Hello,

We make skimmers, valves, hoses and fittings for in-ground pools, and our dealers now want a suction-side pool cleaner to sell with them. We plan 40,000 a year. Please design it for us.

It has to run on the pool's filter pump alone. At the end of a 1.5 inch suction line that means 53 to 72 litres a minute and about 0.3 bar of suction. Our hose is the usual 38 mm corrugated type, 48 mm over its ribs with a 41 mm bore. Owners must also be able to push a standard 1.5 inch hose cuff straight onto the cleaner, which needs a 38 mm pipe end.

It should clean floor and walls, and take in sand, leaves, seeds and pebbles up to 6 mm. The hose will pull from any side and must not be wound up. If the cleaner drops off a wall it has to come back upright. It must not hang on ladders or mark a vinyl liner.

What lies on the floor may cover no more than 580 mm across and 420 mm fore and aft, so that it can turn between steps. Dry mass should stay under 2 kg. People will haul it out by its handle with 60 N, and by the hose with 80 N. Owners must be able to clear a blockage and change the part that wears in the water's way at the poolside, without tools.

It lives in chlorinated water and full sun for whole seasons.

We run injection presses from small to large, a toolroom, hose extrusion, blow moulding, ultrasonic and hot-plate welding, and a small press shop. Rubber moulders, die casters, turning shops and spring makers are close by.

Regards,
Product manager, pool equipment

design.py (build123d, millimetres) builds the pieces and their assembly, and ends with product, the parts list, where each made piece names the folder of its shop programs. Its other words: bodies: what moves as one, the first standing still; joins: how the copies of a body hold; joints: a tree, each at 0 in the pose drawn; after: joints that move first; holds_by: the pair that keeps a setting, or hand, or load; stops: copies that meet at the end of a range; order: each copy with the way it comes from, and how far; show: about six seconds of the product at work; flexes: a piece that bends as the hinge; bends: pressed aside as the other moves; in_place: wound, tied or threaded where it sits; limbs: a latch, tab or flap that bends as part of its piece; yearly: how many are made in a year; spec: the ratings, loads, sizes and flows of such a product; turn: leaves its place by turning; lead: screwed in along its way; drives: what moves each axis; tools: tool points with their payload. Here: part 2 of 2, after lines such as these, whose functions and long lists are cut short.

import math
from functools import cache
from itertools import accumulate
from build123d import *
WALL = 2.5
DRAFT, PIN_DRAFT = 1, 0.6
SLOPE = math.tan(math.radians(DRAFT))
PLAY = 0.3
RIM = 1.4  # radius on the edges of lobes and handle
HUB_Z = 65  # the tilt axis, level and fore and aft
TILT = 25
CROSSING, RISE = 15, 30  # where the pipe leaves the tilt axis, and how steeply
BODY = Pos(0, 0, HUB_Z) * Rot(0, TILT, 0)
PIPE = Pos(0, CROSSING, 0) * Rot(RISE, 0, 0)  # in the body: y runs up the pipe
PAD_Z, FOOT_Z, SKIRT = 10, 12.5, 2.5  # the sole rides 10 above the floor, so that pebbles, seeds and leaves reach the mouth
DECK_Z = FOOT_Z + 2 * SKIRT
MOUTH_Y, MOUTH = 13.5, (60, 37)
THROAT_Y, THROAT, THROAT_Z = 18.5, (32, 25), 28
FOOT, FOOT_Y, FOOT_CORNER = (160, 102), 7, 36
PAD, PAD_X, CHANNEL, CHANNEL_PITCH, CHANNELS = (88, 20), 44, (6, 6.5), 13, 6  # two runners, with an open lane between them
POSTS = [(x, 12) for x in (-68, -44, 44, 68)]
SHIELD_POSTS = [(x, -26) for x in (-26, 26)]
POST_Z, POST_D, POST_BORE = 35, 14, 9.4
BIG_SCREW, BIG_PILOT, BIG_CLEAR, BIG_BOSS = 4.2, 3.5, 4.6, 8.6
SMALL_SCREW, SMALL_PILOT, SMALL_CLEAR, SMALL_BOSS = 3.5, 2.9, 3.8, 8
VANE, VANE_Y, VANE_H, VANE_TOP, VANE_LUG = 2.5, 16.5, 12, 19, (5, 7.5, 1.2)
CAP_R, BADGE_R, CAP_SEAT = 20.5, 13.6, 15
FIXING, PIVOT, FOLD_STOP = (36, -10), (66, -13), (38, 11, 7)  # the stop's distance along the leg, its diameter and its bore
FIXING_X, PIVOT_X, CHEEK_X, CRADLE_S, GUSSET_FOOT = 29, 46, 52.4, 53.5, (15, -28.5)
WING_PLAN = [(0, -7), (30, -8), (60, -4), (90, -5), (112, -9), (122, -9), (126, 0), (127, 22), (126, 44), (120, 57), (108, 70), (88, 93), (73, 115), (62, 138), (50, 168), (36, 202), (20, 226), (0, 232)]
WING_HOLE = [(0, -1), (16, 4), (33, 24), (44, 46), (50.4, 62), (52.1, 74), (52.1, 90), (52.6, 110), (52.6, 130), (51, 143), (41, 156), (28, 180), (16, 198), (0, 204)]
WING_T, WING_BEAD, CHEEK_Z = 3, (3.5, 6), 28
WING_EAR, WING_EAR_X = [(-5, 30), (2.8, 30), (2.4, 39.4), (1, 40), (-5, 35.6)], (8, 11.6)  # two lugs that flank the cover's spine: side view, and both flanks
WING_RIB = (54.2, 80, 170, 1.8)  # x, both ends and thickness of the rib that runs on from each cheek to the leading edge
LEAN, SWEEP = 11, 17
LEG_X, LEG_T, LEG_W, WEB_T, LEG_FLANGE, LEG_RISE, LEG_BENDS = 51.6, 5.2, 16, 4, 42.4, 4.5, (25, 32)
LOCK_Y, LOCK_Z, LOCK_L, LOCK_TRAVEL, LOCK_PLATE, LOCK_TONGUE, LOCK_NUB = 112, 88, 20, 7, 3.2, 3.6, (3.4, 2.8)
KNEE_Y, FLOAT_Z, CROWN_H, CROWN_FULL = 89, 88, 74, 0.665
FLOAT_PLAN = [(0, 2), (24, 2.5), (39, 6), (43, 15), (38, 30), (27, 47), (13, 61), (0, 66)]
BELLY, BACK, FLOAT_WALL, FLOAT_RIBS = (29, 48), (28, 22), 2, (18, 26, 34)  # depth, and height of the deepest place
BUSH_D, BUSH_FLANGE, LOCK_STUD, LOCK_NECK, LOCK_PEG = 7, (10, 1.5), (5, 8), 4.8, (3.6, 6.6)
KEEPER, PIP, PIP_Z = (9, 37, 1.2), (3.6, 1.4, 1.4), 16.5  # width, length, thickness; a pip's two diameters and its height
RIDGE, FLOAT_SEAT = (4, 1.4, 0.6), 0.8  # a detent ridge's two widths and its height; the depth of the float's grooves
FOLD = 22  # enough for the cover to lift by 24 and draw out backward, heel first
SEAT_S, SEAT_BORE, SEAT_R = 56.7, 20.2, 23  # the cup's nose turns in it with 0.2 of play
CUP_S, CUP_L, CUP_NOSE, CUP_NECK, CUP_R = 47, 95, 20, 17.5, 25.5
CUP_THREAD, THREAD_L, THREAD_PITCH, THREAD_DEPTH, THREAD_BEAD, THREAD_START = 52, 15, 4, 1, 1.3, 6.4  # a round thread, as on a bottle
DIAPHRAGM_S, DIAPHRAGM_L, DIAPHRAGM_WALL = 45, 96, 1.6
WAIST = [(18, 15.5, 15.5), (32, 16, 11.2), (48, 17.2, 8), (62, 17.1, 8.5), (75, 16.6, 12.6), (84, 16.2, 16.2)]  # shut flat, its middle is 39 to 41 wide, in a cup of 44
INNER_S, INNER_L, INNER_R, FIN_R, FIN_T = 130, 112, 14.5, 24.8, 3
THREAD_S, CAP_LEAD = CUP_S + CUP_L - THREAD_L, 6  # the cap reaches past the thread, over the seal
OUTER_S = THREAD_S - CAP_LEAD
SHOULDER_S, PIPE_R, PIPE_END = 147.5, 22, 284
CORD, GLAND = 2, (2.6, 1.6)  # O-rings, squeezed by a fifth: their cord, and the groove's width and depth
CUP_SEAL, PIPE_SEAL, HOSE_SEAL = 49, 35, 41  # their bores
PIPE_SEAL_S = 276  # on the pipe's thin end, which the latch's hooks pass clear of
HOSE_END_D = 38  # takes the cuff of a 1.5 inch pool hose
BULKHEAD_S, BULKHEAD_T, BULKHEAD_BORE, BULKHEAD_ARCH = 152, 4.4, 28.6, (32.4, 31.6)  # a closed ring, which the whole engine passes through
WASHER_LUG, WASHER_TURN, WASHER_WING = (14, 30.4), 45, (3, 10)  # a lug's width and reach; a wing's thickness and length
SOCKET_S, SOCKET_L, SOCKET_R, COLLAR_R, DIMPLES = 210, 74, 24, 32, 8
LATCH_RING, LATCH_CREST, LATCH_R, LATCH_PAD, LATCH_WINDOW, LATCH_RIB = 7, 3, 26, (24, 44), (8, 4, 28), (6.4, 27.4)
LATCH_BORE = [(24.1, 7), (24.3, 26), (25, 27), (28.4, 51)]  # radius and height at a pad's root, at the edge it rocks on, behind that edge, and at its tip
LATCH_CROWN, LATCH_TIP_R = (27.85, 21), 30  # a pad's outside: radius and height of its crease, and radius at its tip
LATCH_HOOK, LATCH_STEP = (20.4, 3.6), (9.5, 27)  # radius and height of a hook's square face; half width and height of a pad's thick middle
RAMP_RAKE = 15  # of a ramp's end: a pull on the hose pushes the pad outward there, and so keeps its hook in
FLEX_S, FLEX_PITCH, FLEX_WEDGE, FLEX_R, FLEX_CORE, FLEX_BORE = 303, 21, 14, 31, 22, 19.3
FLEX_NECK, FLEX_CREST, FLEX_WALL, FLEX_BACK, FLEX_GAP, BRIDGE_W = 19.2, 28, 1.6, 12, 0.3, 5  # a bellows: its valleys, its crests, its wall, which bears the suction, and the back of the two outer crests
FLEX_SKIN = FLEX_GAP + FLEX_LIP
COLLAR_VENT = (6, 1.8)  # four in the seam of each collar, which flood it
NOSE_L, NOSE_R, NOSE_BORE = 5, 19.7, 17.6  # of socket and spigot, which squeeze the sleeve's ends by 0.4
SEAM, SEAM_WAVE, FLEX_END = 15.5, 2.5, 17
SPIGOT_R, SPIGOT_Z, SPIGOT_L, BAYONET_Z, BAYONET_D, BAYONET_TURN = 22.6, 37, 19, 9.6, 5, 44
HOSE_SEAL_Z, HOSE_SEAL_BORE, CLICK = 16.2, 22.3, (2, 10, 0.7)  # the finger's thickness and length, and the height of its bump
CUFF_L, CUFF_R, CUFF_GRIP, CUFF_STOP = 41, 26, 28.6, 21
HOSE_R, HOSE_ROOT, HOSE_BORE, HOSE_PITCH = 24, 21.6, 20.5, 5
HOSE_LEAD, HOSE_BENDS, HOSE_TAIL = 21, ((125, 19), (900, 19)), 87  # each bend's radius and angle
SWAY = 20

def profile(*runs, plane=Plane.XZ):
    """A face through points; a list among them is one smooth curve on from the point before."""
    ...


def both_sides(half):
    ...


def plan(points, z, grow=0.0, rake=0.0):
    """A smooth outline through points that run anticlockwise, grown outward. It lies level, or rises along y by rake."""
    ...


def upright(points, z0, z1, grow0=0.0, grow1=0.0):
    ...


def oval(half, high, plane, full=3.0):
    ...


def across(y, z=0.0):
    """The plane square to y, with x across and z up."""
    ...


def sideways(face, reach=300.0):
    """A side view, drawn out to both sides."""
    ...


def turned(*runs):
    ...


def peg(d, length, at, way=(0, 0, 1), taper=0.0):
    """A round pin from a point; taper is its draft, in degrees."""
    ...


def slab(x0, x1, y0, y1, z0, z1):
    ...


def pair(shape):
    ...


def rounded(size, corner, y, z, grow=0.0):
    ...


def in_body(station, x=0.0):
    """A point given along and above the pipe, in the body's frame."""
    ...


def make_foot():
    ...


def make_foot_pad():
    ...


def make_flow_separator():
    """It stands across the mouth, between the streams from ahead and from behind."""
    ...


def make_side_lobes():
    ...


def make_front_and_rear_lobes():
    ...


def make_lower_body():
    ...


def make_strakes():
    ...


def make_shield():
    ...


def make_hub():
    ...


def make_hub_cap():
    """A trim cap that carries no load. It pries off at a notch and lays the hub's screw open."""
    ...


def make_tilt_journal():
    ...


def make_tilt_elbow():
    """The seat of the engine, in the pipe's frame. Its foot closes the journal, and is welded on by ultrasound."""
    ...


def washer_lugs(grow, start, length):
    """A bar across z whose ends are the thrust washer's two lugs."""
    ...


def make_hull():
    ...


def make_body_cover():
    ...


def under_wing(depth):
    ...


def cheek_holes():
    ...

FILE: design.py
def make_wing():
    outline, (bead_w, bead_h) = both_sides(WING_PLAN), WING_BEAD
    fixing, pivot = in_body(FIXING), in_body(PIVOT)
    with BuildPart() as wing:
        add(upright(outline, 10, 100, 0.4, -1.4))
        add(under_wing(0), mode=Mode.INTERSECT)
        fillet(wing.edges().filter_by(lambda edge: edge.bounding_box().min.Z > 12), WALL)
        add(under_wing(bead_h), mode=Mode.SUBTRACT)
        add(upright(outline, 5, 100, 0.8 - bead_w, -0.9 - bead_w) & under_wing(WING_T), mode=Mode.SUBTRACT)
        with BuildPart():  # the cheeks
            extrude(profile((fixing.Y - 7, 50), (fixing.Y - 5.5, fixing.Z - 3), (fixing.Y - 2, fixing.Z - 5.5), (fixing.Y + 3, fixing.Z - 5.5), (pivot.Y + 3, pivot.Z - 7), (pivot.Y + 7, pivot.Z - 2), (pivot.Y + 12, 50), plane=Plane.YZ), 70, dir=(1, 0, 0))
            extrude(profile((CHEEK_X + 0.2, 0), (CHEEK_X + WALL, 0), (CHEEK_X + WALL, CHEEK_Z), (CHEEK_X + WALL + 0.6, 50), (CHEEK_X - 0.3, 50), plane=across(40)), 70, dir=(0, 1, 0), mode=Mode.INTERSECT)
            add(under_wing(WING_T / 2), mode=Mode.INTERSECT)
            add(cheek_holes(), mode=Mode.SUBTRACT)
            mirror(about=Plane.YZ)
        with BuildPart():
            x, start, end, thick = WING_RIB
            add(slab(x - thick / 2, x + thick / 2, start, end, 20, 100) & under_wing(WING_T / 2))
            add(under_wing(bead_h - 0.6), mode=Mode.SUBTRACT)
            add(upright(outline, 5, 100, -bead_w / 2, -bead_w / 2 - 0.9), mode=Mode.INTERSECT)
            mirror(about=Plane.YZ)
        add(upright(both_sides(WING_HOLE), 26, 100, -0.2, 1.1), mode=Mode.SUBTRACT)
        with BuildPart():
            inner, outer = WING_EAR_X
            extrude(profile(*WING_EAR, plane=Plane.YZ), 15, dir=(1, 0, 0))
            extrude(profile((inner, 30), (outer, 30), (outer - 0.5, 42), (inner + 0.3, 42)), 10, both=True, mode=Mode.INTERSECT)
            add(under_wing(WING_T - 0.2), mode=Mode.SUBTRACT)
            mirror(about=Plane.YZ)
    return wing.part


# ---------- handle ----------
HANDLE = PIPE * Pos(0, *PIVOT) * Rot(LEAN, 0, 0)  # in the body
LOCK_X, LOCK_MID = LEG_X - 0.7, LOCK_Y + LEG_W / 2 + 1.5  # on the leg's drafted face
RAKE = math.tan(math.radians(SWEEP))


def leg_line(depth):
    """The corners of the handle's rear edge in side view, or of a line depth in front of it."""
    rise, steep, back = (math.radians(a) for a in (LEG_RISE, 90 - RISE - LEAN, 90 + SWEEP))
    lock = (HANDLE.inverse() * Pos(0, LOCK_Y, LOCK_Z)).position
    knee = (KNEE_Y, lock.Z + (KNEE_Y - lock.Y) * math.tan(steep))
    lines = [(math.pi / 2, 0)] + [(a, y * math.sin(a) - z * math.cos(a) + depth) for a, (y, z) in ((rise, (0, LEG_W / 2 / math.cos(rise))), (steep, knee), (back, knee))] + [(0, -200)]
    return [((d * math.cos(b) - e * math.cos(a)) / math.sin(a - b), (d * math.sin(b) - e * math.sin(a)) / math.sin(a - b)) for (a, d), (b, e) in zip(lines, lines[1:])]


def behind_leg(depth):
    """All that lies behind that line."""
    corners = leg_line(depth)
    with BuildSketch(Plane.YZ) as side:
        Polygon(*corners, (0, corners[-1][1]), align=None)
        for corner, radius in zip(corners[1:], LEG_BENDS):
            fillet(side.vertices().sort_by_distance((*corner, 0))[0], radius + depth)
    return sideways(side.sketch.face(), 80)


def on_web(depth):
    """Where a shell of the float sits: on the web's rear face, or depth in front of it. Its z points backward."""
    y, z = leg_line(depth)[2]
    return Pos(0, y - (FLOAT_Z - z) * RAKE, FLOAT_Z) * Rot(90, 0, 0)


def hoop(inset, way):
    """The handle's front view, inset from its outside and drawn along y with draft."""
    wires = []
    for y in (-12, 112):
        less = inset + way * y * SLOPE * PIN_DRAFT
        half, high = LEG_X - less, CROWN_H - less
        crown = [across(y, FLOAT_Z).from_local_coords(p) for p in ((half, 0), (CROWN_FULL * half, CROWN_FULL * high), (0, high), (-CROWN_FULL * half, CROWN_FULL * high), (-half, 0))]
        corners = [crown[-1], Vector(-half, y, -30), Vector(half, y, -30), crown[0]]
        wires.append(Wire([Edge.make_spline(crown, [Vector(0, 0, 1), Vector(0, 0, -1)]), *(Edge.make_line(a, b) for a, b in zip(corners, corners[1:]))]))
    return Solid.make_loft(wires, ruled=True)


def lock_slot(x0, x1):
    """The slot that a lock slides in, in the handle's frame."""
    with BuildPart() as slot:
        with BuildSketch(Plane.YZ.offset(x0)):
            with Locations((LOCK_MID, LOCK_Z + LOCK_TRAVEL / 2)):
                SlotOverall(LOCK_STUD[1] + LOCK_TRAVEL, LOCK_STUD[0] + 0.2, rotation=90)
        extrude(amount=x1 - x0)
    return slot.part.solid().moved(HANDLE.inverse())


def detent_ridge(z):
    """A ridge on the right leg's inner face, along the handle's y, that a pip climbs in mid travel at that height."""
    (foot, top, high), centre = RIDGE, (HANDLE.inverse() * Pos(0, LOCK_MID, z)).position
    faces = []
    for y in (centre.Y - 14, centre.Y + 5):
        x = LEG_X - LEG_T + y * SLOPE * PIN_DRAFT
        faces.append(profile(*[(x + dx, centre.Z + dz) for dx, dz in ((1, -foot / 2), (0, -foot / 2), (-high, -top / 2), (-high, top / 2), (0, foot / 2), (1, foot / 2))], plane=across(y)))
    return Solid.make_loft([face.outer_wire() for face in faces], ruled=True) - behind_leg(WEB_T / 2)


def make_handle():
    outline = both_sides(FLOAT_PLAN)
    with BuildPart() as handle:
        add(behind_leg(LEG_W))
        add(hoop(0, 1), mode=Mode.INTERSECT)
        add(behind_leg(0), mode=Mode.SUBTRACT)
        outer = handle.edges().filter_by(lambda edge: edge.center().Y > 5 and abs(edge.center().Z - FLOAT_Z) > 0.001)
        fillet(outer.filter_by(lambda edge: abs(edge.center().X) > 1 or edge.geom_type != GeomType.LINE), RIM)
        add(peg(LEG_W, 2 * LEG_X + 0.4, (-LEG_X - 0.2, 0, 0), (1, 0, 0)))
        add(hoop(LEG_T, -1) - behind_leg(WEB_T), mode=Mode.SUBTRACT)
        opening = [rounded((2 * (LEG_FLANGE + y * SLOPE * PIN_DRAFT), 2 * (FLOAT_Z - 2 + y * SLOPE)), 14, 0, -y).moved(Rot(90, 0, 0)) for y in (-12, 112)]
        loft(opening, ruled=True, mode=Mode.SUBTRACT)
        for depth, way in ((FLOAT_SEAT, 1), (WEB_T - FLOAT_SEAT, -1)):  # grooves that locate the float's shells and trap the welds' flash
            groove = Solid.extrude(plan(outline, 0, PLAY, RAKE), (0, 0, 1.5 * way)) - Solid.extrude(plan(outline, -way, -FLOAT_WALL - 3 * PLAY, RAKE), (0, 0, 3 * way))
            add(groove.moved(on_web(depth)), mode=Mode.SUBTRACT)
        add([ridge for side in (1, -1) for ridge in pair(detent_ridge(LOCK_Z + side * PIP_Z + LOCK_TRAVEL / 2))])
        nub = (HANDLE.inverse() * Pos(LEG_X - 3.4, LOCK_Y, LOCK_Z + LOCK_L / 2 + LOCK_TRAVEL + 3.5)).position  # above each lock's tongue
        add(pair(peg(LOCK_NUB[0], LOCK_NUB[1] + 2, nub + Vector(0, 2, 0), (0, -1, 0), 8)))
        add([peg(BUSH_D + PLAY, 160, (-80, 0, 0), (1, 0, 0)), *pair(lock_slot(LEG_FLANGE, 60))], mode=Mode.SUBTRACT)
    return handle.part


def float_form(shape, way, depth):
    """One shell of the float, or the room depth inside it. Its rim is welded into a groove of the web by ultrasound, and is drawn as melted."""
    (deep, centre), outline, wires = shape, both_sides(FLOAT_PLAN), []
    for t in (math.radians(a) for a in (0, 16, 32, 48, 62, 74)):
        size = math.cos(t) - 0.06 * t
        wires.append(plan([(x * size, centre + (y - centre) * size) for x, y in outline], way * (deep - 1.1 * depth) * math.sin(t), -depth * (1.1 * math.cos(t)), RAKE).outer_wire())
    return Solid.make_loft(wires)


def make_float_belly():
    with BuildPart() as shell:
        add(float_form(BELLY, 1, 0))
        for z in FLOAT_RIBS:  # finger ledges
            extrude(section(float_form(BELLY, 1, 0.3), Plane.XY.offset(z), mode=Mode.PRIVATE), WALL, dir=(0, 0, 1))
        add(float_form(BELLY, 1, FLOAT_WALL), mode=Mode.SUBTRACT)
    return shell.part


def make_float_back():
    with BuildPart() as shell:
        add(float_form(BACK, -1, 0))
        add(float_form(BACK, -1, FLOAT_WALL), mode=Mode.SUBTRACT)
    return shell.part


def make_handle_lock():
    """Its z points outward, and its x runs along the leg."""
    reach, back = LOCK_X - 37.5, LOCK_Y - LOCK_MID
    with BuildPart() as lock:
        with BuildSketch():
            with Locations((0, back - LOCK_TONGUE - 0.2)):
                Rectangle(LOCK_L, LEG_W + LOCK_TONGUE + 0.2, align=(Align.CENTER, Align.MIN))
        extrude(amount=LOCK_PLATE, taper=12)
        with BuildSketch():
            with Locations((0, back - LOCK_TONGUE / 2 - 0.2)):
                Rectangle(LOCK_L, LOCK_TONGUE)
        extrude(amount=-reach, taper=PIN_DRAFT)
        with BuildSketch(Plane.XY.offset(LOCK_PLATE)):
            with PolarLocations(5, 2):
                RegularPolygon(4, 3)
            Rectangle(2.4, 10)
        extrude(amount=1.6, taper=8)
        with BuildSketch():
            SlotOverall(LOCK_STUD[1], LOCK_STUD[0])
        extrude(amount=-LOCK_NECK, taper=PIN_DRAFT)
        with BuildSketch():  # the keeper is welded on this peg, against the stud's shoulder
            SlotOverall(*LOCK_PEG[::-1])
        extrude(amount=-(LOCK_NECK + KEEPER[2]))
        with BuildSketch(Plane.XY.offset(-LOCK_NECK - KEEPER[2])):
            SlotOverall(4.2, 1.4)
        extrude(amount=5, mode=Mode.SUBTRACT)
    return lock.part


def make_lock_keeper():
    """A leaf spring on the lock's stud. Its pips press about 0.3 into the leg at both ends of the travel, and climb ridges of 0.6 between them."""
    (width, length, thick), (foot, top, high) = KEEPER, PIP
    with BuildPart() as keeper:
        with BuildSketch():
            RectangleRounded(length, width, 2)
            SlotOverall(*LOCK_PEG[::-1], mode=Mode.SUBTRACT)
        extrude(amount=thick)
        with Locations((-PIP_Z, 0, thick), (PIP_Z, 0, thick)):
            Cone(foot / 2, top / 2, high, align=(Align.CENTER, Align.CENTER, Align.MIN))
    return keeper.part


BUSH_L = CHEEK_X + WALL - PIVOT_X


def make_pivot_bush():
    (flange, thick), r = BUSH_FLANGE, BUSH_D / 2
    with BuildPart() as bush:
        revolve(profile((SMALL_CLEAR / 2 + 0.1, 0), (r - 0.4, 0), (r - 0.1, 0.4), (r, BUSH_L), (flange / 2, BUSH_L), (flange / 2, BUSH_L + thick), (SMALL_CLEAR / 2, BUSH_L + thick)))
    return bush.part


# ---------- engine; each piece stands along z from its own lower end ----------
SHOULDER = SEAT_S + PLAY - CUP_S
TAB = (6, 4)
CAP_BORE = CUP_THREAD / 2 + 0.25


def round_thread(r, z):
    """One and three quarter turns of bead, whose middle starts at a radius and a height."""
    with BuildPart() as bead:
        path = Edge.make_helix(THREAD_PITCH, 1.75 * THREAD_PITCH, r, (0, 0, z))
        with BuildSketch(Plane.XZ):
            with Locations(Location((r, z), 0 if r > CUP_THREAD / 2 else 180)):
                Circle(THREAD_BEAD)
        sweep(path=path, is_frenet=True)
    return bead.part


def gland(at, land, floor):
    """The outline of an O-ring's groove, between two lands of full height."""
    half, lean = GLAND[0] / 2, 3 * SLOPE * (land - floor)
    return [(land, at - half - lean), (floor, at - half), (floor, at + half), (land, at + half + lean)]


def make_cup():
    inner, top, seal, root = CUP_R - 2.6, OUTER_S - CUP_S - 0.5, THREAD_S - CUP_S, CUP_THREAD / 2 - THREAD_DEPTH
    land, groove = CAP_BORE - 0.2, gland(seal, CAP_BORE - 0.2, CAP_BORE - GLAND[1])
    with BuildPart() as cup:
        revolve(profile((CUP_NECK, 0), (CUP_NOSE - 0.6, 0), (CUP_NOSE - 0.1, 1), (CUP_NOSE, SHOULDER), (SEAT_R, SHOULDER + 0.1), (CUP_R - 1, SHOULDER + 2), (CUP_R, top), (land, top + 2.5), *groove, (land, seal + 2.7), (root, seal + 2.9), (root, CUP_L),
                        (inner, CUP_L), (inner - 0.9, SHOULDER + 2.6), (CUP_NOSE, SHOULDER + 2.6), (CUP_NOSE - 0.2, SHOULDER + 2 + TAB[1]), (CUP_NECK + 0.2, SHOULDER + 2 + TAB[1])))
        add(slab(-CUP_NOSE - 0.5, CUP_NOSE + 0.5, -TAB[0] / 2, TAB[0] / 2, SHOULDER + 3, SHOULDER + 3 + TAB[1]), mode=Mode.SUBTRACT)
        add(round_thread(CUP_THREAD / 2 - THREAD_BEAD, seal + THREAD_START))
        with PolarLocations(0, 10):  # grip ribs
            add(Solid.make_loft([Wire.make_circle(r, Plane((x, 0, z))) for r, x, z in ((1, CUP_R - 1.6, 44), (1.3, CUP_R - 0.7, 52), (1.7, CUP_R - 0.6, top))], ruled=True))
    return cup.part


def waist(depth):
    return Solid.make_loft([oval(a - depth, b - depth, Plane((0, 0, z)), 2).outer_wire() for z, a, b in WAIST])


def make_diaphragm():
    """Thermoplastic rubber of 45 Shore A: soft enough for 53 l/min to suck the waist shut."""
    (low, inlet, _), (high, outlet, _), flange = WAIST[0], WAIST[-1], CUP_S - DIAPHRAGM_S
    with BuildPart() as diaphragm:
        add(waist(0))
        for x in (-8, -4, 0, 4, 8):  # the comb that snaps the walls open
            reach = math.sqrt(outlet ** 2 - x ** 2)
            add(sideways(profile((-8, 56), (8, 56), (reach - 1, 68), (reach - 0.6, high - 1), (0.6 - reach, high - 1), (1 - reach, 68), plane=Plane.YZ), 0.9).moved(Pos(x, 0, 0)))
        add(waist(DIAPHRAGM_WALL), mode=Mode.SUBTRACT)
        ribs = [p for z in (4, 7, 10) for p in ((CUP_NECK - 0.8, z), (CUP_NECK + 0.55, z + 0.6), (CUP_NECK + 0.55, z + 1.2), (CUP_NECK - 0.8, z + 1.8))]
        revolve(profile((inlet - 0.8, 0), (CUP_NECK, 0), (CUP_NOSE - 0.8, 1.2), (CUP_NOSE - 0.8, flange), (CUP_NECK - 0.8, flange), *ribs, (CUP_NECK - 0.8, low - 1), (inlet + 0.3, low + 1), (inlet - DIAPHRAGM_WALL - 0.2, low + 1), (inlet - DIAPHRAGM_WALL - 0.2, 2)))
        revolve(profile((outlet - DIAPHRAGM_WALL - 1, high - 1), (outlet + 0.4, high - 1), (outlet + 1.4, high + 1), (outlet + 1.4, high + 3), (outlet + 0.4, high + 3), (outlet + 0.4, DIAPHRAGM_L - 2.5), (outlet + 1, DIAPHRAGM_L - 2.5), (outlet + 0.2, DIAPHRAGM_L),
                        (INNER_R - 0.4, DIAPHRAGM_L), (INNER_R - 0.4, INNER_S - DIAPHRAGM_S), (outlet - DIAPHRAGM_WALL - 1, INNER_S - DIAPHRAGM_S)))
        add(pair(slab(inlet, CUP_NOSE, -TAB[0] / 2, TAB[0] / 2, flange + SHOULDER + 3, flange + SHOULDER + 2 + TAB[1])))
    return diaphragm.part


RING_S = DIAPHRAGM_S + WAIST[-1][0] + 3


def make_retaining_ring():
    bore, length = WAIST[-1][1] + 0.4, DIAPHRAGM_S + DIAPHRAGM_L - 2.5 - RING_S
    with BuildPart() as ring:
        revolve(profile((bore + 0.1, 0), (bore + 2, 0), (bore + 1.9, length), (bore, length)))
    return ring.part


def make_inner_pipe():
    seat = CUP_S + CUP_L - INNER_S
    fin = profile((INNER_R - 0.5, seat), (FIN_R, seat), (FIN_R, seat + FIN_T), (PIPE_R - 3, seat + FIN_T), (PIPE_R - 3.2, seat + 14), (INNER_R - 0.5, seat + 24))
    with BuildPart() as pipe:
        revolve(profile((INNER_R - 1.4, 0), (INNER_R - 0.4, 0), (INNER_R + 0.05, 1.5), (INNER_R + 0.05, INNER_L), (INNER_R - 1.4, INNER_L), (INNER_R - 2, INNER_L / 2)))
        with PolarLocations(0, 4):  # fins that the cup and the outer pipe clamp between them
            add(Solid.extrude(fin, (0, 3, 0)).moved(Pos(0, -1.5, 0)) & Solid.extrude(profile((0, -1.3), (CUP_THREAD / 2, -0.9), (CUP_THREAD / 2, 0.9), (0, 1.3), plane=Plane.XY), (0, 0, INNER_L)))
    return pipe.part


LATCH_S = SOCKET_S - LATCH_RING
STEP_S, MOUTH_R = SOCKET_S + 54, PIPE_R - 0.4


def make_outer_pipe():
    cap, hose, ceiling, (hook_r, hook_z) = CUP_THREAD / 2 + 0.2, HOSE_END_D / 2, CUP_S + CUP_L + FIN_T, LATCH_HOOK
    catch = [(PIPE_R, LATCH_S - 0.4), (hook_r - 0.2, LATCH_S + 0.8), (hook_r - 0.2, LATCH_S + hook_z + 0.1), (MOUTH_R, LATCH_S + hook_z + 0.12)]
    stations = [(CAP_BORE + 0.05, OUTER_S + 1.8), (CAP_BORE + 0.7, OUTER_S), (cap + 2, OUTER_S), (cap + 2, SHOULDER_S - 1), (cap + 1, SHOULDER_S), (PIPE_R, SHOULDER_S), *catch, (MOUTH_R - 0.05, SOCKET_S),
                (MOUTH_R - 0.55, STEP_S - 1), (hose, STEP_S + 1.5), *gland(PIPE_SEAL_S, hose - 0.05, PIPE_SEAL / 2 + 0.1), (hose - 0.15, PIPE_END - 1), (hose - 0.7, PIPE_END),
                (hose - 3.3, PIPE_END), (hose - 3.1, STEP_S + 1), (hose - 1.3, STEP_S - 3), (PIPE_R - 2.9, ceiling), (cap - 0.12, ceiling)]
    with BuildPart() as pipe:
        revolve(profile(*[(r, s - OUTER_S) for r, s in stations]))
        add(round_thread(cap - THREAD_DEPTH + THREAD_BEAD + 0.15, CAP_LEAD + THREAD_START - 1.76))
    return pipe.part


def make_o_ring(bore):
    with BuildPart() as ring:
        Torus((bore + CORD) / 2, CORD / 2)
    return ring.part


WASHER_S = SHOULDER_S + 0.1


def make_thrust_washer():
    """The engine's front bearing. It goes through the hull's ring and is turned by its wings, until its square lugs lie behind the ring."""
    lug, front, (thick, length), reach = BULKHEAD_S - WASHER_S, BULKHEAD_S + BULKHEAD_T - WASHER_S + 0.2, WASHER_WING, WASHER_LUG[1]
    outer, sleeve, end = BULKHEAD_BORE - 0.15, PIPE_R + 2.3, front + length
    with BuildPart() as washer:
        revolve(profile((0, 0), (outer - 0.6, 0), (outer, 0.6), (outer, front), (0, front)))
        add(washer_lugs(0, 0, lug))
        revolve(profile((0, WALL), (outer - 2.2, WALL), (outer - 2, front), (0, front)), mode=Mode.SUBTRACT)
        revolve(profile((0, WALL), (sleeve + 0.2, WALL), (sleeve, end), (0, end)))
        with BuildPart():
            extrude(profile((0, WALL), (outer - 1, WALL), (outer - 1, front), (reach, front), (reach - 0.3, end), (0, end)), thick, both=True)
            add(sideways(profile((-thick / 2, 0), (thick / 2, 0), (thick / 2 - 0.25, end), (0.25 - thick / 2, end), plane=Plane.YZ), 40), mode=Mode.INTERSECT)
            mirror(about=Plane.YZ)
        revolve(profile((0, 0), (PIPE_R + 0.8, 0), (PIPE_R + PLAY, 0.6), (PIPE_R + PLAY + 0.2, end), (0, end)), mode=Mode.SUBTRACT)
    return washer.part


# ---------- connector ----------
def dimples(r, z, lean):
    """Flats for the fingers, round a collar."""
    return [slab(0, 5, -12, 12, -12, 12).moved(Rot(0, 0, (k + 0.5) * 360 / DIMPLES) * Pos(r, 0, z) * Rot(0, lean, 0)) for k in range(DIMPLES)]


def nose(z):
    """The outline of a nose that enters the sleeve at a height, from its outer foot to its inner one."""
    return [(NOSE_R + 0.05, z), (NOSE_R - 0.05, z + NOSE_L - 1), (NOSE_R - 0.6, z + NOSE_L), (NOSE_BORE, z + NOSE_L), (NOSE_BORE + 0.15, z - 1)]


def collar_vents(z):
    """Notches in a seam at that height."""
    width, deep = COLLAR_VENT
    notch = sideways(profile((-width / 2, z - deep), (width / 2, z - deep), (width / 2 + 0.3, z + 3), (-width / 2 - 0.3, z + 3), plane=Plane.YZ), 5).moved(Pos(FLEX_R, 0, 0))
    return [notch.rotate(Axis.Z, 90 * k) for k in range(4)]


def make_socket():
    step, end, (width, low, high) = STEP_S - SOCKET_S, FLEX_S - FLEX_END - SOCKET_S, LATCH_WINDOW
    with BuildPart() as socket:
        revolve(profile((MOUTH_R + 0.5, 0), (SOCKET_R, 0), (SOCKET_R, step - 7.5), [(27.2, step - 5.6), (29.8, step - 1), (31.7, step + 9), (COLLAR_R - 0.3, SOCKET_L - 0.6)], (FLEX_R - 1.4, SOCKET_L - 0.6), (FLEX_R - 1.4, SOCKET_L), (FLEX_R - WALL, SOCKET_L),
                        [(28.3, step + 9), (27.2, step + 1), (25.6, step - 3.2)], (SOCKET_R - 0.3, step - 3.4), (SOCKET_R - 0.6, step + 1), (FLEX_CORE - 0.2, step + 3.4), (FLEX_CORE - 0.4, end), *nose(end),
                        (HOSE_END_D / 2 + 0.1, end - 1.7), (HOSE_END_D / 2 + 0.3, step + 1.8), (MOUTH_R - 0.3, step - 0.8), (MOUTH_R + 0.2, 0.6)))
        add(dimples(COLLAR_R - 1.2, step + 9, 4.5) + collar_vents(SOCKET_L), mode=Mode.SUBTRACT)
        with PolarLocations(0, 2):  # ramps that the latch's windows close over
            face = [(r, high - (r - LATCH_R) * math.tan(math.radians(RAMP_RAKE))) for r in (LATCH_RIB[1], LATCH_R - 1)]
            ramp = sideways(profile((SOCKET_R - 1, low), (SOCKET_R + 0.3, low + 0.5), (LATCH_RIB[1], high - 2), *face, (SOCKET_R - 1, face[1][1]), plane=Plane.YZ), width)
            add(ramp & Solid.extrude(profile((-1, low), (1, low), (LATCH_RIB[0] / 2, high + 1), (-LATCH_RIB[0] / 2, high + 1)), (0, 40, 0)))
    return socket.part


def make_latch():
    """Two rockers on a springy ring: squeezing the pads' tips lifts their hooks out of the pipe's groove, in which they catch by 1.2."""
    (width, length), (slot, low, high), (root, heel, relief, tip), (hook_r, hook_z), (step_x, step_z) = LATCH_PAD, LATCH_WINDOW, LATCH_BORE, LATCH_HOOK, LATCH_STEP
    top, (crown, crown_z) = LATCH_RING + length, LATCH_CROWN
    flare = (LATCH_TIP_R - crown) / (tip[1] - crown_z)
    with BuildPart() as latch:
        revolve(profile(root, (LATCH_R - 0.1, root[1]), (crown, crown_z), (LATCH_TIP_R, top), tip, relief, heel))
        with BuildSketch(Plane.XZ):
            with Locations((0, top / 2 - 10)):
                RectangleRounded(width, top + 20, 9)
        extrude(amount=40, both=True, mode=Mode.INTERSECT)
        with BuildSketch(Plane.XZ):
            with Locations((0, LATCH_RING + (low + high) / 2)):
                RectangleRounded(slot - 0.5, high - low - 0.3, 0.4)
        extrude(amount=40, both=True, taper=-PIN_DRAFT, mode=Mode.SUBTRACT)
        shoulder = turned((LATCH_R - 0.4, root[1]), (crown - 1.2, crown_z), (crown - 0.7, step_z), (32, step_z + 3), (32, root[1]))
        add(shoulder - slab(-step_x, step_x, -40, 40, 0, top), mode=Mode.SUBTRACT)
        for z in (LATCH_RING + high + step for step in (2, 4.4, 6.8)):  # thumb ribs
            add(turned(*[(crown + flare * (z - crown_z) + r, z + up) for r, up in ((-0.4, 0), (0.8, 0.3), (0.8, 1.1), (-0.4, 1.4))]) & slab(-5.5, 5.5, -40, 40, 0, top))
        revolve(profile((root[0], 0), (LATCH_R - 1, 0), (LATCH_R, 1.4), (LATCH_R, LATCH_RING - 0.5), (LATCH_R - 0.1, LATCH_RING), root, (root[0] - 0.1, LATCH_CREST)))
        back = PIPE_R + 0.6
        hooks = turned((root[0] + 0.5, 0), (back, 0), (hook_r, 2.4), (hook_r, hook_z), (back, hook_z), (back + 0.1, LATCH_RING), (root[0] + 0.5, LATCH_RING))
        add(hooks & slab(-7, 7, -40, 40, -1, top))
    return latch.part


def vee(gap):
    """All that lies under one face of a flexure's notch; its ridge runs along x."""
    drop = 40 * math.tan(math.radians(FLEX_WEDGE))
    return sideways(profile((0, -gap), (40, -gap - drop), (40, -60), (-40, -60), (-40, -gap - drop), plane=Plane.YZ), 40)


NOTCH_LOW = Rot(180, 0, 0)
NOTCH_HIGH = Pos(0, 0, FLEX_PITCH) * Rot(0, 0, 90)
HOSE_SIDE = Pos(0, 0, FLEX_PITCH)
UPPER_RING = HOSE_SIDE * Rot(0, 0, 90) * Rot(180, 0, 0)


def waves():
    """All that lies under the waved seam."""
    tooth = sideways(profile((-14, -SEAM - 1), (14, -SEAM - 1), (10.5, SEAM_WAVE - SEAM), (-10.5, SEAM_WAVE - SEAM), plane=Plane.YZ), 40)
    return slab(-45, 45, -45, 45, -70, -SEAM) + [tooth.rotate(Axis.Z, a) for a in (45, 135)]

def make_flex_ring():
    rise = 20 * math.tan(math.radians(FLEX_WEDGE))
    with BuildPart() as ring:
        revolve(profile((FLEX_CREST - 0.1, 0), (FLEX_R + 0.45, 0), (FLEX_R + 0.05, FLEX_PITCH), (FLEX_CREST + 0.3, FLEX_PITCH)))
        for place in (NOTCH_LOW, NOTCH_HIGH):
            add(vee(FLEX_SKIN).moved(place), mode=Mode.INTERSECT)
        with BuildPart(mode=Mode.SUBTRACT):  # the fine step round its middle
            for x, y in ((40, 40), (-40, 40), (-40, -40), (40, -40)):
                extrude(Face(Wire.make_polygon([(0, 0, 0), (x, 0, -rise), (x, y, 0), (0, y, rise)])).moved(Pos(0, 0, FLEX_PITCH / 2)), FLEX_PITCH, dir=(0, 0, 1))
            add(turned((0, 0), (FLEX_R + 0.2, 0), (FLEX_R - 0.2, FLEX_PITCH), (0, FLEX_PITCH)), mode=Mode.SUBTRACT)
    return ring.part


def bellows(depth):
    """Three crests and two wedge-shaped valleys, or the room depth inside them."""
    crest, gap = 2 * (FLEX_CREST - depth), FLEX_GAP + depth
    end = peg(crest, FLEX_BACK, (0, 0, depth - FLEX_BACK)) & vee(gap)
    middle = peg(crest, FLEX_PITCH, (0, 0, 0)) & vee(gap).moved(NOTCH_LOW) & vee(gap).moved(NOTCH_HIGH)
    return peg(2 * (FLEX_NECK - depth), FLEX_PITCH + 20, (0, 0, -10)) + [end, middle, end.moved(UPPER_RING)]


def make_flex_sleeve():
    """A bellows in rubber of 60 Shore A. The rings hold only its crests, so its flanks swing freely; the bridges hinge it and carry the hose's pull."""
    rim, bead = 2 * FLEX_R - 0.6, FLEX_CORE + 0.8
    with BuildPart() as end:
        add(peg(rim, 20, (0, 0, -20)) & vee(FLEX_GAP))
        add(vee(FLEX_SKIN), mode=Mode.SUBTRACT)
        revolve(profile((0, -FLEX_BACK), (FLEX_CORE, -FLEX_BACK), (FLEX_CORE, 3 - FLEX_END), (bead, 3 - FLEX_END), (bead, 2.2 - FLEX_END), (FLEX_CORE - 0.4, -FLEX_END), (0, -FLEX_END)))
    with BuildPart() as room:
        add(bellows(FLEX_WALL))
        for place in (Location(), UPPER_RING):
            rib = slab(-40, 40, -FLEX_WALL, FLEX_WALL, -FLEX_BACK, -1) - peg(2 * FLEX_BORE + 1, 20, (0, 0, -15))  # from each bridge to the clamped end
            add(rib.moved(place), mode=Mode.SUBTRACT)
            add(peg(2 * FLEX_BORE, FLEX_END + 2 - FLEX_BACK, (0, 0, -FLEX_END)).moved(place))
    with BuildPart() as sleeve:
        add(bellows(0))
        add(peg(rim, FLEX_PITCH, (0, 0, 0)) & vee(FLEX_GAP).moved(NOTCH_LOW) & vee(FLEX_GAP).moved(NOTCH_HIGH))
        add(make_flex_ring(), mode=Mode.SUBTRACT)
        add([end.part, end.part.moved(UPPER_RING)])
        add([(peg(rim - 0.4, 2.4, (0, 0, -1.2)) & slab(-40, 40, -BRIDGE_W / 2, BRIDGE_W / 2, -2, 2)).moved(place) for place in (NOTCH_LOW, NOTCH_HIGH)])
        add(room.part, mode=Mode.SUBTRACT)
    return sleeve.part


def make_end_ring():
    """It cups a crest of the sleeve. Its skirt steps into the collar that it is welded to by ultrasound; the energy director is drawn as melted."""
    floor, skirt = 3 - FLEX_END, FLEX_R - WALL - 0.25
    with BuildPart() as ring:
        revolve(profile((FLEX_CREST + 0.2, 0), (FLEX_R - 0.25, 0), (FLEX_R, -SEAM), (skirt, -SEAM), (skirt - 0.2, -SEAM - 1), (skirt - 1.6, -SEAM - 1), (skirt - 1.7, floor), (FLEX_CORE - 0.05, floor),
                        (FLEX_CORE + 0.05, -FLEX_BACK), (FLEX_CREST, -FLEX_BACK)))
        add(vee(FLEX_SKIN), mode=Mode.INTERSECT)
        add(waves() - peg(2 * skirt, 30, (0, 0, -30)), mode=Mode.SUBTRACT)
    return ring.part


def make_flex_base():
    low, bore = SOCKET_S + SOCKET_L - FLEX_S, FLEX_R - WALL - 0.1
    with BuildPart() as base:
        revolve(profile((bore - 1.6, low - 3), (bore - 0.05, low - 3), (bore, low), (FLEX_R + 0.5, low), (FLEX_R + 0.05, -12), (bore, -12), (bore - 0.1, low + 2), (bore - 1.7, low + 2)))
        add(waves(), mode=Mode.INTERSECT)
        add([slab(-40, 40, -COLLAR_VENT[0] / 2, COLLAR_VENT[0] / 2, low - 4, low).rotate(Axis.Z, turn) for turn in (0, 90)], mode=Mode.SUBTRACT)  # gaps in the locating lip
    return base.part


def make_spigot():
    """The upper collar. It is built like the lower one, downward from the hinge."""
    end, land = SPIGOT_Z + SPIGOT_L, HOSE_SEAL_BORE - 0.2
    groove = gland(-SPIGOT_Z - HOSE_SEAL_Z, land, HOSE_SEAL_BORE - GLAND[1])[::-1]
    with BuildPart() as spigot:
        revolve(profile((FLEX_BORE - 0.8, -FLEX_END - 3), *nose(-FLEX_END)[::-1], (FLEX_CORE - 0.5, -FLEX_END), (FLEX_CORE - 0.2, 3 - SPIGOT_Z), (25, 3 - SPIGOT_Z), [(26.8, -32), (27.7, -28), (28.1, -24)], (FLEX_R - WALL - 0.05, -12), (FLEX_R, -12),
                        [(31.6, -22), (30.2, -31), (28, 2 - SPIGOT_Z), (25.5, 0.2 - SPIGOT_Z)], (SPIGOT_R + 0.1, -SPIGOT_Z), (SPIGOT_R, -SPIGOT_Z - BAYONET_Z - 2.8), (land, -SPIGOT_Z - BAYONET_Z - 3.4), *groove,
                        (land, 0.6 - end), (land - 0.5, -end), (FLEX_BORE - 0.4, -end)))
        add(waves() + peg(2 * FLEX_CORE, FLEX_END + 1, (0, 0, -FLEX_END - 1)), mode=Mode.INTERSECT)
        add(dimples(COLLAR_R - 1.4, -25.5, 6) + collar_vents(-SEAM), mode=Mode.SUBTRACT)
        with PolarLocations(0, 2):
            add(peg(BAYONET_D, CUFF_R - SPIGOT_R + 1, (SPIGOT_R - 1, 0, -SPIGOT_Z - BAYONET_Z), (1, 0, 0), DRAFT))
    return spigot.part


CUFF_BORE = [(SPIGOT_R + 0.9, 0), (SPIGOT_R + 0.45, 1), (SPIGOT_R + 0.3, BAYONET_Z + 3), (HOSE_SEAL_BORE + 0.03, HOSE_SEAL_Z - 1.6), (HOSE_SEAL_BORE - 0.03, SPIGOT_L + 0.2)]  # the seal passes the slots untouched


def make_cuff():
    """A pin enters a slot, and is turned over the bump of a springy finger into its seat, whose floor is solid."""
    run, (thick, length, bump) = (SPIGOT_R + 2) * math.sin(math.radians(BAYONET_TURN / 2)), CLICK
    half, slit = BAYONET_D / 2 + 0.2, 1.2
    floor, tip = BAYONET_Z - half, 3.2 - run
    with BuildPart() as cuff:
        revolve(profile(*CUFF_BORE[::-1], (CUFF_R, 0), (CUFF_R, SPIGOT_L - 1), (CUFF_GRIP - 1.4, SPIGOT_L), [(CUFF_GRIP, SPIGOT_L + 7), (CUFF_GRIP - 0.8, CUFF_L - 7), (CUFF_R - 0.4, CUFF_L)],
                        (HOSE_R + 0.25, CUFF_L), (HOSE_R, CUFF_STOP), (HOSE_BORE, CUFF_STOP), (HOSE_BORE, SPIGOT_L + 0.2)))
        add(dimples(CUFF_GRIP - 1, SPIGOT_L + 10, -2), mode=Mode.SUBTRACT)
        with BuildSketch(Plane.XZ.offset(7 - SPIGOT_R)):
            with BuildLine():
                Polyline((-run, floor), (tip - slit, floor), (tip - slit, floor - thick - slit), (tip + length, floor - thick - slit), (tip + length, floor - thick), (tip, floor - thick), (tip, floor),
                         (tip + 0.8, floor + bump), (tip + 1.6, floor + bump), (tip + 3.2, floor), (run - half - 1.2, floor), (run - half - 0.2, floor - 1), (run - half - 0.2, -1), (run + half + 0.6, -1), (run + half + 0.6, BAYONET_Z - 0.6))
                RadiusArc((run + half + 0.6, BAYONET_Z - 0.6), (run, BAYONET_Z + half), -half - 0.6)
                Line((run, BAYONET_Z + half), (-run, BAYONET_Z + half))
                ThreePointArc((-run, BAYONET_Z + half), (-run - half - 0.4, BAYONET_Z), (-run, floor))
            make_face()
        slot = extrude(amount=-14, mode=Mode.PRIVATE)
        add([slot, slot.rotate(Axis.Z, 180)], mode=Mode.SUBTRACT)
    return cuff.part


def make_hose():
    """The first part of a length of 38 mm corrugated pool hose."""
    with BuildLine() as path:
        Line((0, 0), (0, HOSE_LEAD))
        end, heading = Vector(0, HOSE_LEAD), Vector(0, 1)
        for radius, angle in HOSE_BENDS:
            bend = JernArc(end, heading, radius, angle)
            end, heading = bend @ 1, bend % 1
        Line(end, end + heading * HOSE_TAIL)
    line = path.wire().rotate(Axis.X, 90)
    length = HOSE_PITCH * int(line.length / HOSE_PITCH)

    def ring(r, at):
        return Face(Wire.make_circle(r, Plane(line @ (at / line.length), (0, 1, 0), line % (at / line.length))))
    rib = ((0, HOSE_R), (0.5, HOSE_R), (0.65, HOSE_ROOT), (0.85, HOSE_ROOT))
    with BuildPart() as hose:
        loft([ring(r, at + share * HOSE_PITCH) for at in range(0, length, HOSE_PITCH) for share, r in rib], ruled=True)
        sweep(ring(HOSE_BORE, 0), line, mode=Mode.SUBTRACT)
    return hose.part


def make_tapping_screw(d, length):
    head, high = {BIG_SCREW: (8, 3.5), SMALL_SCREW: (6.6, 2.9)}[d]
    with BuildPart() as screw:
        revolve(profile((0, -length), (0.1 * d, -length), (d / 2, 0.8 * d - length), (d / 2, 0), (head / 2, 0), (head / 2, 0.58 * high), (0.33 * head, high), (0, high)))
        for turn in (0, 90):
            add(slab(-0.24 * head, 0.24 * head, -0.45, 0.45, high / 2, high).rotate(Axis.Z, turn), mode=Mode.SUBTRACT)
    return screw.part


def station(s):
    """A place on the pipe, with z along it."""
    return BODY * PIPE * Pos(0, s, 0) * Rot(-90, 0, 0)


def outward(at, side):
    """A place on the body, with z pointing to that side and x up."""
    return BODY * Location(Plane((side * at[0], at[1], at[2]), (0, 0, 1), (side, 0, 0)))


SIDES = (1, -1)
FLEX = station(FLEX_S)
CUFF = FLEX * HOSE_SIDE * Pos(0, 0, SPIGOT_Z)

if __name__ == "__main__":
    pad, bush, lock, keeper, end_ring = make_foot_pad(), make_pivot_bush(), make_handle_lock(), make_lock_keeper(), make_end_ring()
    assembly = Compound(children=[
        Location() * make_foot(),  # Foot-1
        *[Pos(side * PAD_X, FOOT_Y, 0) * Rot(0, 0, 90) * pad for side in SIDES],  # Foot pad
        Pos(0, VANE_Y, PAD_Z) * Rot(0, 0, 90) * make_flow_separator(),  # Flow separator-1
        Location() * make_front_and_rear_lobes(),  # Front and rear lobes-1
        Location() * make_side_lobes(),  # Side lobes-1
        Location() * make_lower_body(),  # Lower body-1
        Location() * make_strakes(),  # Strakes-1
        Location() * make_shield(),  # Shield-1
        BODY * Rot(90, 0, 0) * make_hub(),  # Hub-1
        BODY * Rot(90, 0, 0) * Pos(0, 0, CAP_SEAT) * make_hub_cap(),  # Hub cap-1
        BODY * make_tilt_journal(),  # Tilt journal-1
        BODY * PIPE * make_tilt_elbow(),  # Tilt elbow-1
        BODY * PIPE * make_hull(),  # Hull-1
        BODY * PIPE * make_body_cover(),  # Body cover-1
        BODY * make_wing(),  # Wing-1
        BODY * HANDLE * make_handle(),  # Handle-1
        BODY * HANDLE * on_web(FLOAT_SEAT) * make_float_belly(),  # Float belly-1
        BODY * HANDLE * on_web(WEB_T - FLOAT_SEAT) * make_float_back(),  # Float back-1
        *[outward(tuple(in_body(PIVOT, PIVOT_X)), side) * bush for side in SIDES],  # Pivot bush
        *[outward((LOCK_X, LOCK_MID, LOCK_Z), side) * Rot(0, 0, 90 + 90 * side) * lock for side in SIDES],  # Handle lock
        *[outward((LOCK_X - LOCK_NECK - KEEPER[2], LOCK_MID, LOCK_Z), side) * keeper for side in SIDES],  # Lock keeper
        station(CUP_S) * make_cup(),  # Cup-1
        station(DIAPHRAGM_S) * make_diaphragm(),  # Diaphragm-1
        station(RING_S) * make_retaining_ring(),  # Retaining ring-1
        station(INNER_S) * make_inner_pipe(),  # Inner pipe-1
        station(OUTER_S) * make_outer_pipe(),  # Outer pipe-1
        station(THREAD_S) * make_o_ring(CUP_SEAL),  # Cup seal-1
        station(PIPE_SEAL_S) * make_o_ring(PIPE_SEAL),  # Pipe seal-1
        station(WASHER_S) * make_thrust_washer(),  # Thrust washer-1
        station(LATCH_S) * make_latch(),  # Latch-1
        station(SOCKET_S) * make_socket(),  # Socket-1
        FLEX * make_flex_base(),  # Flex base-1
        *[place * end_ring for place in (FLEX, FLEX * UPPER_RING)],  # End ring
        FLEX * make_flex_ring(),  # Flex ring-1
        FLEX * make_flex_sleeve(),  # Flex sleeve-1
        FLEX * UPPER_RING * make_spigot(),  # Spigot-1
        CUFF * Pos(0, 0, HOSE_SEAL_Z) * make_o_ring(HOSE_SEAL),  # Hose seal-1
        CUFF * Rot(0, 0, -BAYONET_TURN / 2) * make_cuff(),  # Cuff-1
        CUFF * Pos(0, 0, CUFF_STOP) * make_hose(),  # Hose-1
        *[Pos(x, y, POST_Z - WALL) * Rot(180, 0, 0) * make_tapping_screw(BIG_SCREW, 16) for x, y in POSTS],  # Foot screw
        *[Pos(x, y, DECK_Z - WALL) * Rot(180, 0, 0) * make_tapping_screw(BIG_SCREW, 13) for x, y in SHIELD_POSTS],  # Shield screw
        BODY * Rot(90, 0, 0) * Pos(0, 0, CAP_SEAT) * make_tapping_screw(BIG_SCREW, 13),  # Hub screw-1
        *[outward(tuple(in_body(FIXING, CHEEK_X + WALL)), side) * make_tapping_screw(SMALL_SCREW, 35) for side in SIDES],  # Wing screw
        *[outward(tuple(in_body(PIVOT, PIVOT_X + BUSH_L + BUSH_FLANGE[1])), side) * make_tapping_screw(SMALL_SCREW, 19) for side in SIDES],  # Pivot screw
    ])

# No acetal, which chlorinated water attacks: PP where pieces run on ASA, and ASA for the springs. The skirts are 80 Shore A.
BLUE, SOFT_BLUE, TINTED, PEARL, SILVER, GREY = "#0a6cc4 plastic", "#2c6cc0 plastic", "#2f9fe0 translucent plastic", "#e2ded9 plastic", "#c2c7cc plastic", "#94a0a8 plastic"
MADE = {
    "Foot": ("ASA", BLUE), "Foot pad": ("TPU", GREY), "Flow separator": ("PP", GREY), "Front and rear lobes": ("TPU", "#b2b7b7 plastic"), "Side lobes": ("TPU", SOFT_BLUE),
    "Lower body": ("ASA", BLUE), "Strakes": ("ASA", SILVER), "Shield": ("ASA", SILVER), "Hub": ("ASA", SILVER), "Hub cap": ("ASA", SILVER), "Tilt journal": ("PP", GREY), "Tilt elbow": ("PP", GREY),
    "Hull": ("ASA", PEARL), "Body cover": ("ASA", PEARL), "Wing": ("PC", TINTED), "Handle": ("PC", BLUE), "Float belly": ("PC", TINTED), "Float back": ("PC", TINTED), "Pivot bush": ("ASA", BLUE),
    "Handle lock": ("ASA", BLUE), "Lock keeper": ("ASA", BLUE), "Cup": ("ASA", BLUE), "Diaphragm": ("TPE", "#d9c48c plastic"), "Retaining ring": ("PP", "white plastic"),
    "Inner pipe": ("PP", "white plastic"), "Outer pipe": ("PP", BLUE), "Thrust washer": ("HDPE", GREY), "Latch": ("ASA", BLUE), "Socket": ("ASA", "#a9b0b6 plastic"),
    "Flex base": ("ASA", "#a9b0b6 plastic"), "End ring": ("ASA", GREY), "Flex ring": ("ASA", GREY), "Flex sleeve": ("TPE", BLUE), "Spigot": ("ASA", GREY), "Cuff": ("HDPE", BLUE),
}


def copies(*names, count=1):
    return [f"{name}-{k + 1}" for name in names for k in range(count)]


def point(place, *at):
    return [round(v, 3) for v in (place * Pos(*at)).position]


def way(place, *along):
    return [round(v, 5) for v in (place * Pos(*along)).position - place.position]


def put(names, source, travel=40):
    return {"put": names if isinstance(names, list) else [names], "from": source, "travel": travel}


ALONG, BACK_ALONG, LIFT = (way(BODY * PIPE, *v) for v in ((0, 1, 0), (0, -1, 0), (0, 0, 1)))
RIGHT, LEFT, ABOVE = (way(BODY, *v) for v in ((1, 0, 0), (-1, 0, 0), (0, 0, 1)))
UP, DOWN, REAR = [0, 0, 1], [0, 0, -1], [0, -1, 0]
HOSEWARD = way(CUFF, 0, 0, 1)
HANDS = (("right", 1, RIGHT, LEFT), ("left", 2, LEFT, RIGHT))
ENGINE_DRAW = 200
LOBE_ROOT, TAIL_ROOT, LOBE_LIFT, FRONT_ROOT, FRONT_LIFT = 140, -100, 90, 95, 45
LIP_ROOT, LIP_END, LIP_SHUT = WAIST[1][0] - 6, WAIST[2][0] + 6, 13
SPRINGY = {"Lock keeper": {"flexible": True}}
SCREWS = {"Foot screw": "4.2x16", "Shield screw": "4.2x13", "Hub screw": "4.2x13", "Wing screw": "3.5x35", "Pivot screw": "3.5x19"}

# There are no electrics: the pool's pump draws 53 to 72 l/min through the hose, and the diaphragm turns that flow into steps.
product = {
    "name": "Suction-side pool cleaner",
    "yearly": 40000,
    "pieces": {**{name: {"folder": name.lower().replace(" ", "_"), "material": material, "finish": finish, **SPRINGY.get(name, {})} for name, (material, finish) in MADE.items()},
               **{name: {"bought": f"TAPPING {size}", "material": "stainless steel 316", "finish": "stainless steel"} for name, size in SCREWS.items()},
               **{name: {"bought": f"ORING {bore}x{CORD}", "material": "rubber EPDM", "finish": "black rubber"} for name, bore in (("Cup seal", CUP_SEAL), ("Pipe seal", PIPE_SEAL), ("Hose seal", HOSE_SEAL))},
               "Hose": {"bought": "corrugated pool hose 38 mm", "material": "LDPE", "finish": "#6fb0e4 plastic", "grams": 85}},
    "bodies": {
        "base": copies("Foot", "Lower body", "Strakes", "Shield", "Side lobes", "Front and rear lobes"),
        "body": copies("Tilt journal", "Tilt elbow", "Hub", "Hub screw", "Hub cap", "Hull", "Body cover", "Wing", "Thrust washer") + copies("Wing screw", "Pivot screw", "Pivot bush", count=2),
        "handle": copies("Handle", "Float belly", "Float back"),
        **{f"{hand} lock": [f"Handle lock-{k}", f"Lock keeper-{k}"] for hand, k, _, _ in HANDS},
        "engine": copies("Cup", "Diaphragm", "Retaining ring", "Inner pipe", "Outer pipe", "Cup seal", "Pipe seal", "Latch", "Socket", "Flex base", "End ring"),
        "flexure": copies("Flex ring", "Flex sleeve"),
        "hose": ["End ring-2"] + copies("Spigot", "Hose seal", "Cuff", "Hose")},
    "joins": [["Foot pad-1", "Foot-1", "snap"], ["Foot pad-2", "Foot-1", "snap"], ["Hub cap-1", "Hub-1", "snap"], ["Body cover-1", "Hull-1", "snap"],
              ["Tilt elbow-1", "Tilt journal-1", "weld"], ["Float belly-1", "Handle-1", "weld"], ["Float back-1", "Handle-1", "weld"], ["Lock keeper-1", "Handle lock-1", "weld"], ["Lock keeper-2", "Handle lock-2", "weld"],
              ["Diaphragm-1", "Cup-1", "snap"], ["Retaining ring-1", "Diaphragm-1", "snap"], ["Inner pipe-1", "Diaphragm-1", "press"],
              ["Latch-1", "Outer pipe-1", "snap"], ["Latch-1", "Socket-1", "snap"], ["Flex base-1", "Socket-1", "weld"], ["Flex base-1", "End ring-1", "weld"], ["Spigot-1", "End ring-2", "weld"],
              ["Flex sleeve-1", "Flex ring-1", "overmould"], ["End ring-1", "Flex sleeve-1", "snap"], ["End ring-2", "Flex sleeve-1", "snap"], ["Cuff-1", "Spigot-1", "snap"], ["Hose-1", "Cuff-1", "weld"]],
    "joints": [
        {"name": "tilt", "type": "hinge", "on": "base", "moves": "body", "at": [0, THROAT_Y, HUB_Z], "axis": [0, 1, 0], "range": [-2 * TILT, 0]},
        {"name": "swivel", "type": "hinge", "on": "body", "moves": "engine", "at": point(station(BULKHEAD_S), 0, 0, 0), "axis": ALONG, "holds_by": "load"},
        {"name": "nod", "type": "hinge", "on": "engine", "moves": "flexure", "at": point(FLEX, 0, 0, 0), "axis": RIGHT, "range": [-SWAY, SWAY], "flexes": "Flex sleeve-1"},
        {"name": "sway", "type": "hinge", "on": "flexure", "moves": "hose", "at": point(FLEX * HOSE_SIDE, 0, 0, 0), "axis": LIFT, "range": [-SWAY, SWAY], "flexes": "Flex sleeve-1"},
        {"name": "fold", "type": "hinge", "on": "body", "moves": "handle", "at": point(BODY * HANDLE, 0, 0, 0), "axis": LEFT, "range": [0, FOLD], "after": {"right lock": LOCK_TRAVEL, "left lock": LOCK_TRAVEL},
         "holds_by": ["Handle lock-1", "Body cover-1"]},
        *[{"name": f"{hand} lock", "type": "slide", "on": "handle", "moves": f"{hand} lock", "at": point(BODY, (3 - 2 * k) * LOCK_X, LOCK_MID, LOCK_Z), "axis": ABOVE, "range": [0, LOCK_TRAVEL],
           "holds_by": [f"Lock keeper-{k}", "Handle-1"]} for hand, k, _, _ in HANDS]],
    "stops": [*[{"joint": "tilt", "at": at, "between": ["Tilt journal-1", "Lower body-1"]} for at in (0, -2 * TILT)], {"joint": "fold", "at": FOLD, "between": ["Handle-1", "Hull-1"]},
              *[{"joint": f"{hand} lock", "at": at, "between": [f"Handle lock-{k}", "Handle-1"]} for hand, k, _, _ in HANDS for at in (0, LOCK_TRAVEL)]],
    "limbs": [
        {"name": "right lobe", "of": "Side lobes-1", "box": [[LOBE_ROOT, -200, 0], [280, 130, 60]], "at": [LOBE_ROOT, 0, 27], "axis": [0, -1, 0], "range": [0, LOBE_LIFT], "after": {"tilt": -TILT}},
        {"name": "left lobe", "of": "Side lobes-1", "box": [[-280, -200, 0], [-LOBE_ROOT, 130, 60]], "at": [-LOBE_ROOT, 0, 27], "axis": [0, 1, 0], "range": [0, LOBE_LIFT]},
        {"name": "front lobe", "of": "Front and rear lobes-1", "box": [[-170, FRONT_ROOT, -1], [170, 210, 50]], "at": [0, FRONT_ROOT, FOOT_Z + SKIRT / 2], "axis": [1, 0, 0], "range": [0, FRONT_LIFT], "after": {"tilt": -TILT}},
        {"name": "rear lobe", "of": "Front and rear lobes-1", "box": [[-170, -200, 0], [170, TAIL_ROOT, 50]], "at": [0, TAIL_ROOT, FOOT_Z + SKIRT / 2], "axis": [-1, 0, 0], "range": [0, LOBE_LIFT], "after": {"tilt": -TILT, "right lobe": LOBE_LIFT, "left lobe": LOBE_LIFT}},
        # the flow sucks the whole waist flat until its walls meet
        *[{"name": f"{wall} lip", "of": "Diaphragm-1", "box": [[-10, min(0, 20 * side), LIP_ROOT], [10, max(0, 20 * side), LIP_END]], "at": point(station(DIAPHRAGM_S), 0, 12.5 * side, LIP_ROOT),
           "axis": way(BODY, side, 0, 0), "range": [0, LIP_SHUT]} for wall, side in (("lower", 1), ("upper", -1))]],
    "bends": [["Side lobes-1", "Front and rear lobes-1"], *[[keeper, "Handle-1"] for keeper in copies("Lock keeper", count=2)]],
    "order": [
        {"put": ["Foot-1"]},
        *[put(name, UP, 90) for name in copies("Front and rear lobes", "Side lobes", "Lower body", "Shield", "Strakes")],
        put(copies("Foot screw", count=4) + copies("Shield screw", count=2), DOWN, 60), put("Flow separator-1", DOWN), put(copies("Foot pad", count=2), DOWN),
        # the O-rings are closed rings, stretched over their pipes
        {"group": "engine", "steps": [{"put": ["Diaphragm-1"]}, put("Retaining ring-1", ALONG), put("Inner pipe-1", ALONG), put("Cup-1", BACK_ALONG, 110), {"put": ["Cup seal-1"], "in_place": "opened"},
                                      {"put": ["Outer pipe-1"], "path": [[THREAD_L * v for v in ALONG], [120 * v for v in ALONG]], "lead": THREAD_PITCH, "at": point(station(OUTER_S), 0, 0, 0)},
                                      {"put": ["Pipe seal-1"], "in_place": "opened"}]},
        {"group": "handle", "steps": [{"put": ["Handle-1"]}, put("Float belly-1", way(BODY * HANDLE, 0, -1, 0), 60), put("Float back-1", way(BODY * HANDLE, 0, 1, 0), 60),
                                      *[step for _, k, out, inward in HANDS for step in (put(f"Handle lock-{k}", out, 25), put(f"Lock keeper-{k}", inward, 25))]]},
        {"group": "elbow", "steps": [{"put": ["Tilt journal-1"]}, put("Tilt elbow-1", ALONG)]},
        {"group": "body", "steps": [{"put": ["Hull-1"]}, put("@elbow", LIFT, 70), put("Wing-1", ALONG, 260), put("Wing screw-1", RIGHT), put("Wing screw-2", LEFT),
                                    put("@engine", ALONG, ENGINE_DRAW), {**put("Thrust washer-1", ALONG, 150), "turn": {"at": point(station(BULKHEAD_S), 0, 0, 0), "axis": ALONG, "angle": -WASHER_TURN}}, put("Body cover-1", LIFT, 80),
                                    put("@handle", ABOVE, 120), *[put(f"Pivot {name}-{k}", out) for _, k, out, _ in HANDS for name in ("bush", "screw")]]},
        {"put": ["@body"], "turn": {"at": [0, THROAT_Y, HUB_Z], "axis": [0, 1, 0], "angle": -TILT}, "path": [[0, 55, 0], [0, 0, 150]]}, *[put(name, REAR) for name in copies("Hub", "Hub screw", "Hub cap")],
        {"group": "connector", "steps": [{"put": ["Flex ring-1"]}, {"put": ["Flex sleeve-1"], "in_place": "poured"}, put("End ring-1", BACK_ALONG), put("End ring-2", HOSEWARD), put("Flex base-1", BACK_ALONG), put("Socket-1", BACK_ALONG),
                                         put("Latch-1", BACK_ALONG, 60), put("Spigot-1", HOSEWARD), {"put": ["Hose seal-1"], "in_place": "opened"}]},
        put("@connector", ALONG, 100),
        {"group": "hose", "steps": [{"put": ["Hose-1"]}, put("Cuff-1", [-v for v in HOSEWARD])]},
        {**put("@hose", HOSEWARD), "turn": {"at": point(CUFF, 0, 0, 0), "axis": HOSEWARD, "angle": BAYONET_TURN}}],
    "show": [{"move": {"tilt": -TILT}, "seconds": 0.8},
             *[{"move": {"upper lip": LIP_SHUT * beat, "lower lip": LIP_SHUT * beat, "nod": 4 * beat}, "seconds": 0.15} for beat in (1, 0, 1, 0, 1, 0)],
             {"move": {"front lobe": FRONT_LIFT / 2, "nod": SWAY}, "seconds": 0.6}, {"move": {"front lobe": 0, "nod": 0, "right lobe": LOBE_LIFT / 3, "left lobe": LOBE_LIFT / 3}, "seconds": 0.6},
             {"move": {"rear lobe": LOBE_LIFT / 9}, "seconds": 0.4}, {"move": {"rear lobe": 0}, "seconds": 0.3}, {"move": {"right lobe": 0, "left lobe": 0}, "seconds": 0.4},
             {"move": {"tilt": -2 * TILT, "swivel": 180, "sway": -SWAY}, "seconds": 1.2}, {"move": {"tilt": 0, "swivel": 360, "sway": 0}, "seconds": 1.4}],
    "drives": [],  # no axis has a motor or an actuator
    "tools": [{"on": "Foot-1", "at": [0, MOUTH_Y, PAD_Z], "payload_kg": 0}],
    "spec": {"grams": 1700,
             "flows": [{"of": "water", "bar": 0.3, "in": [0, VANE_Y + 8, PAD_Z + 4], "out": point(CUFF, 0, 0, CUFF_STOP + 5), "bore": 12}]},  # the 0.3 bar are suction, so that running gaps leak inward
}
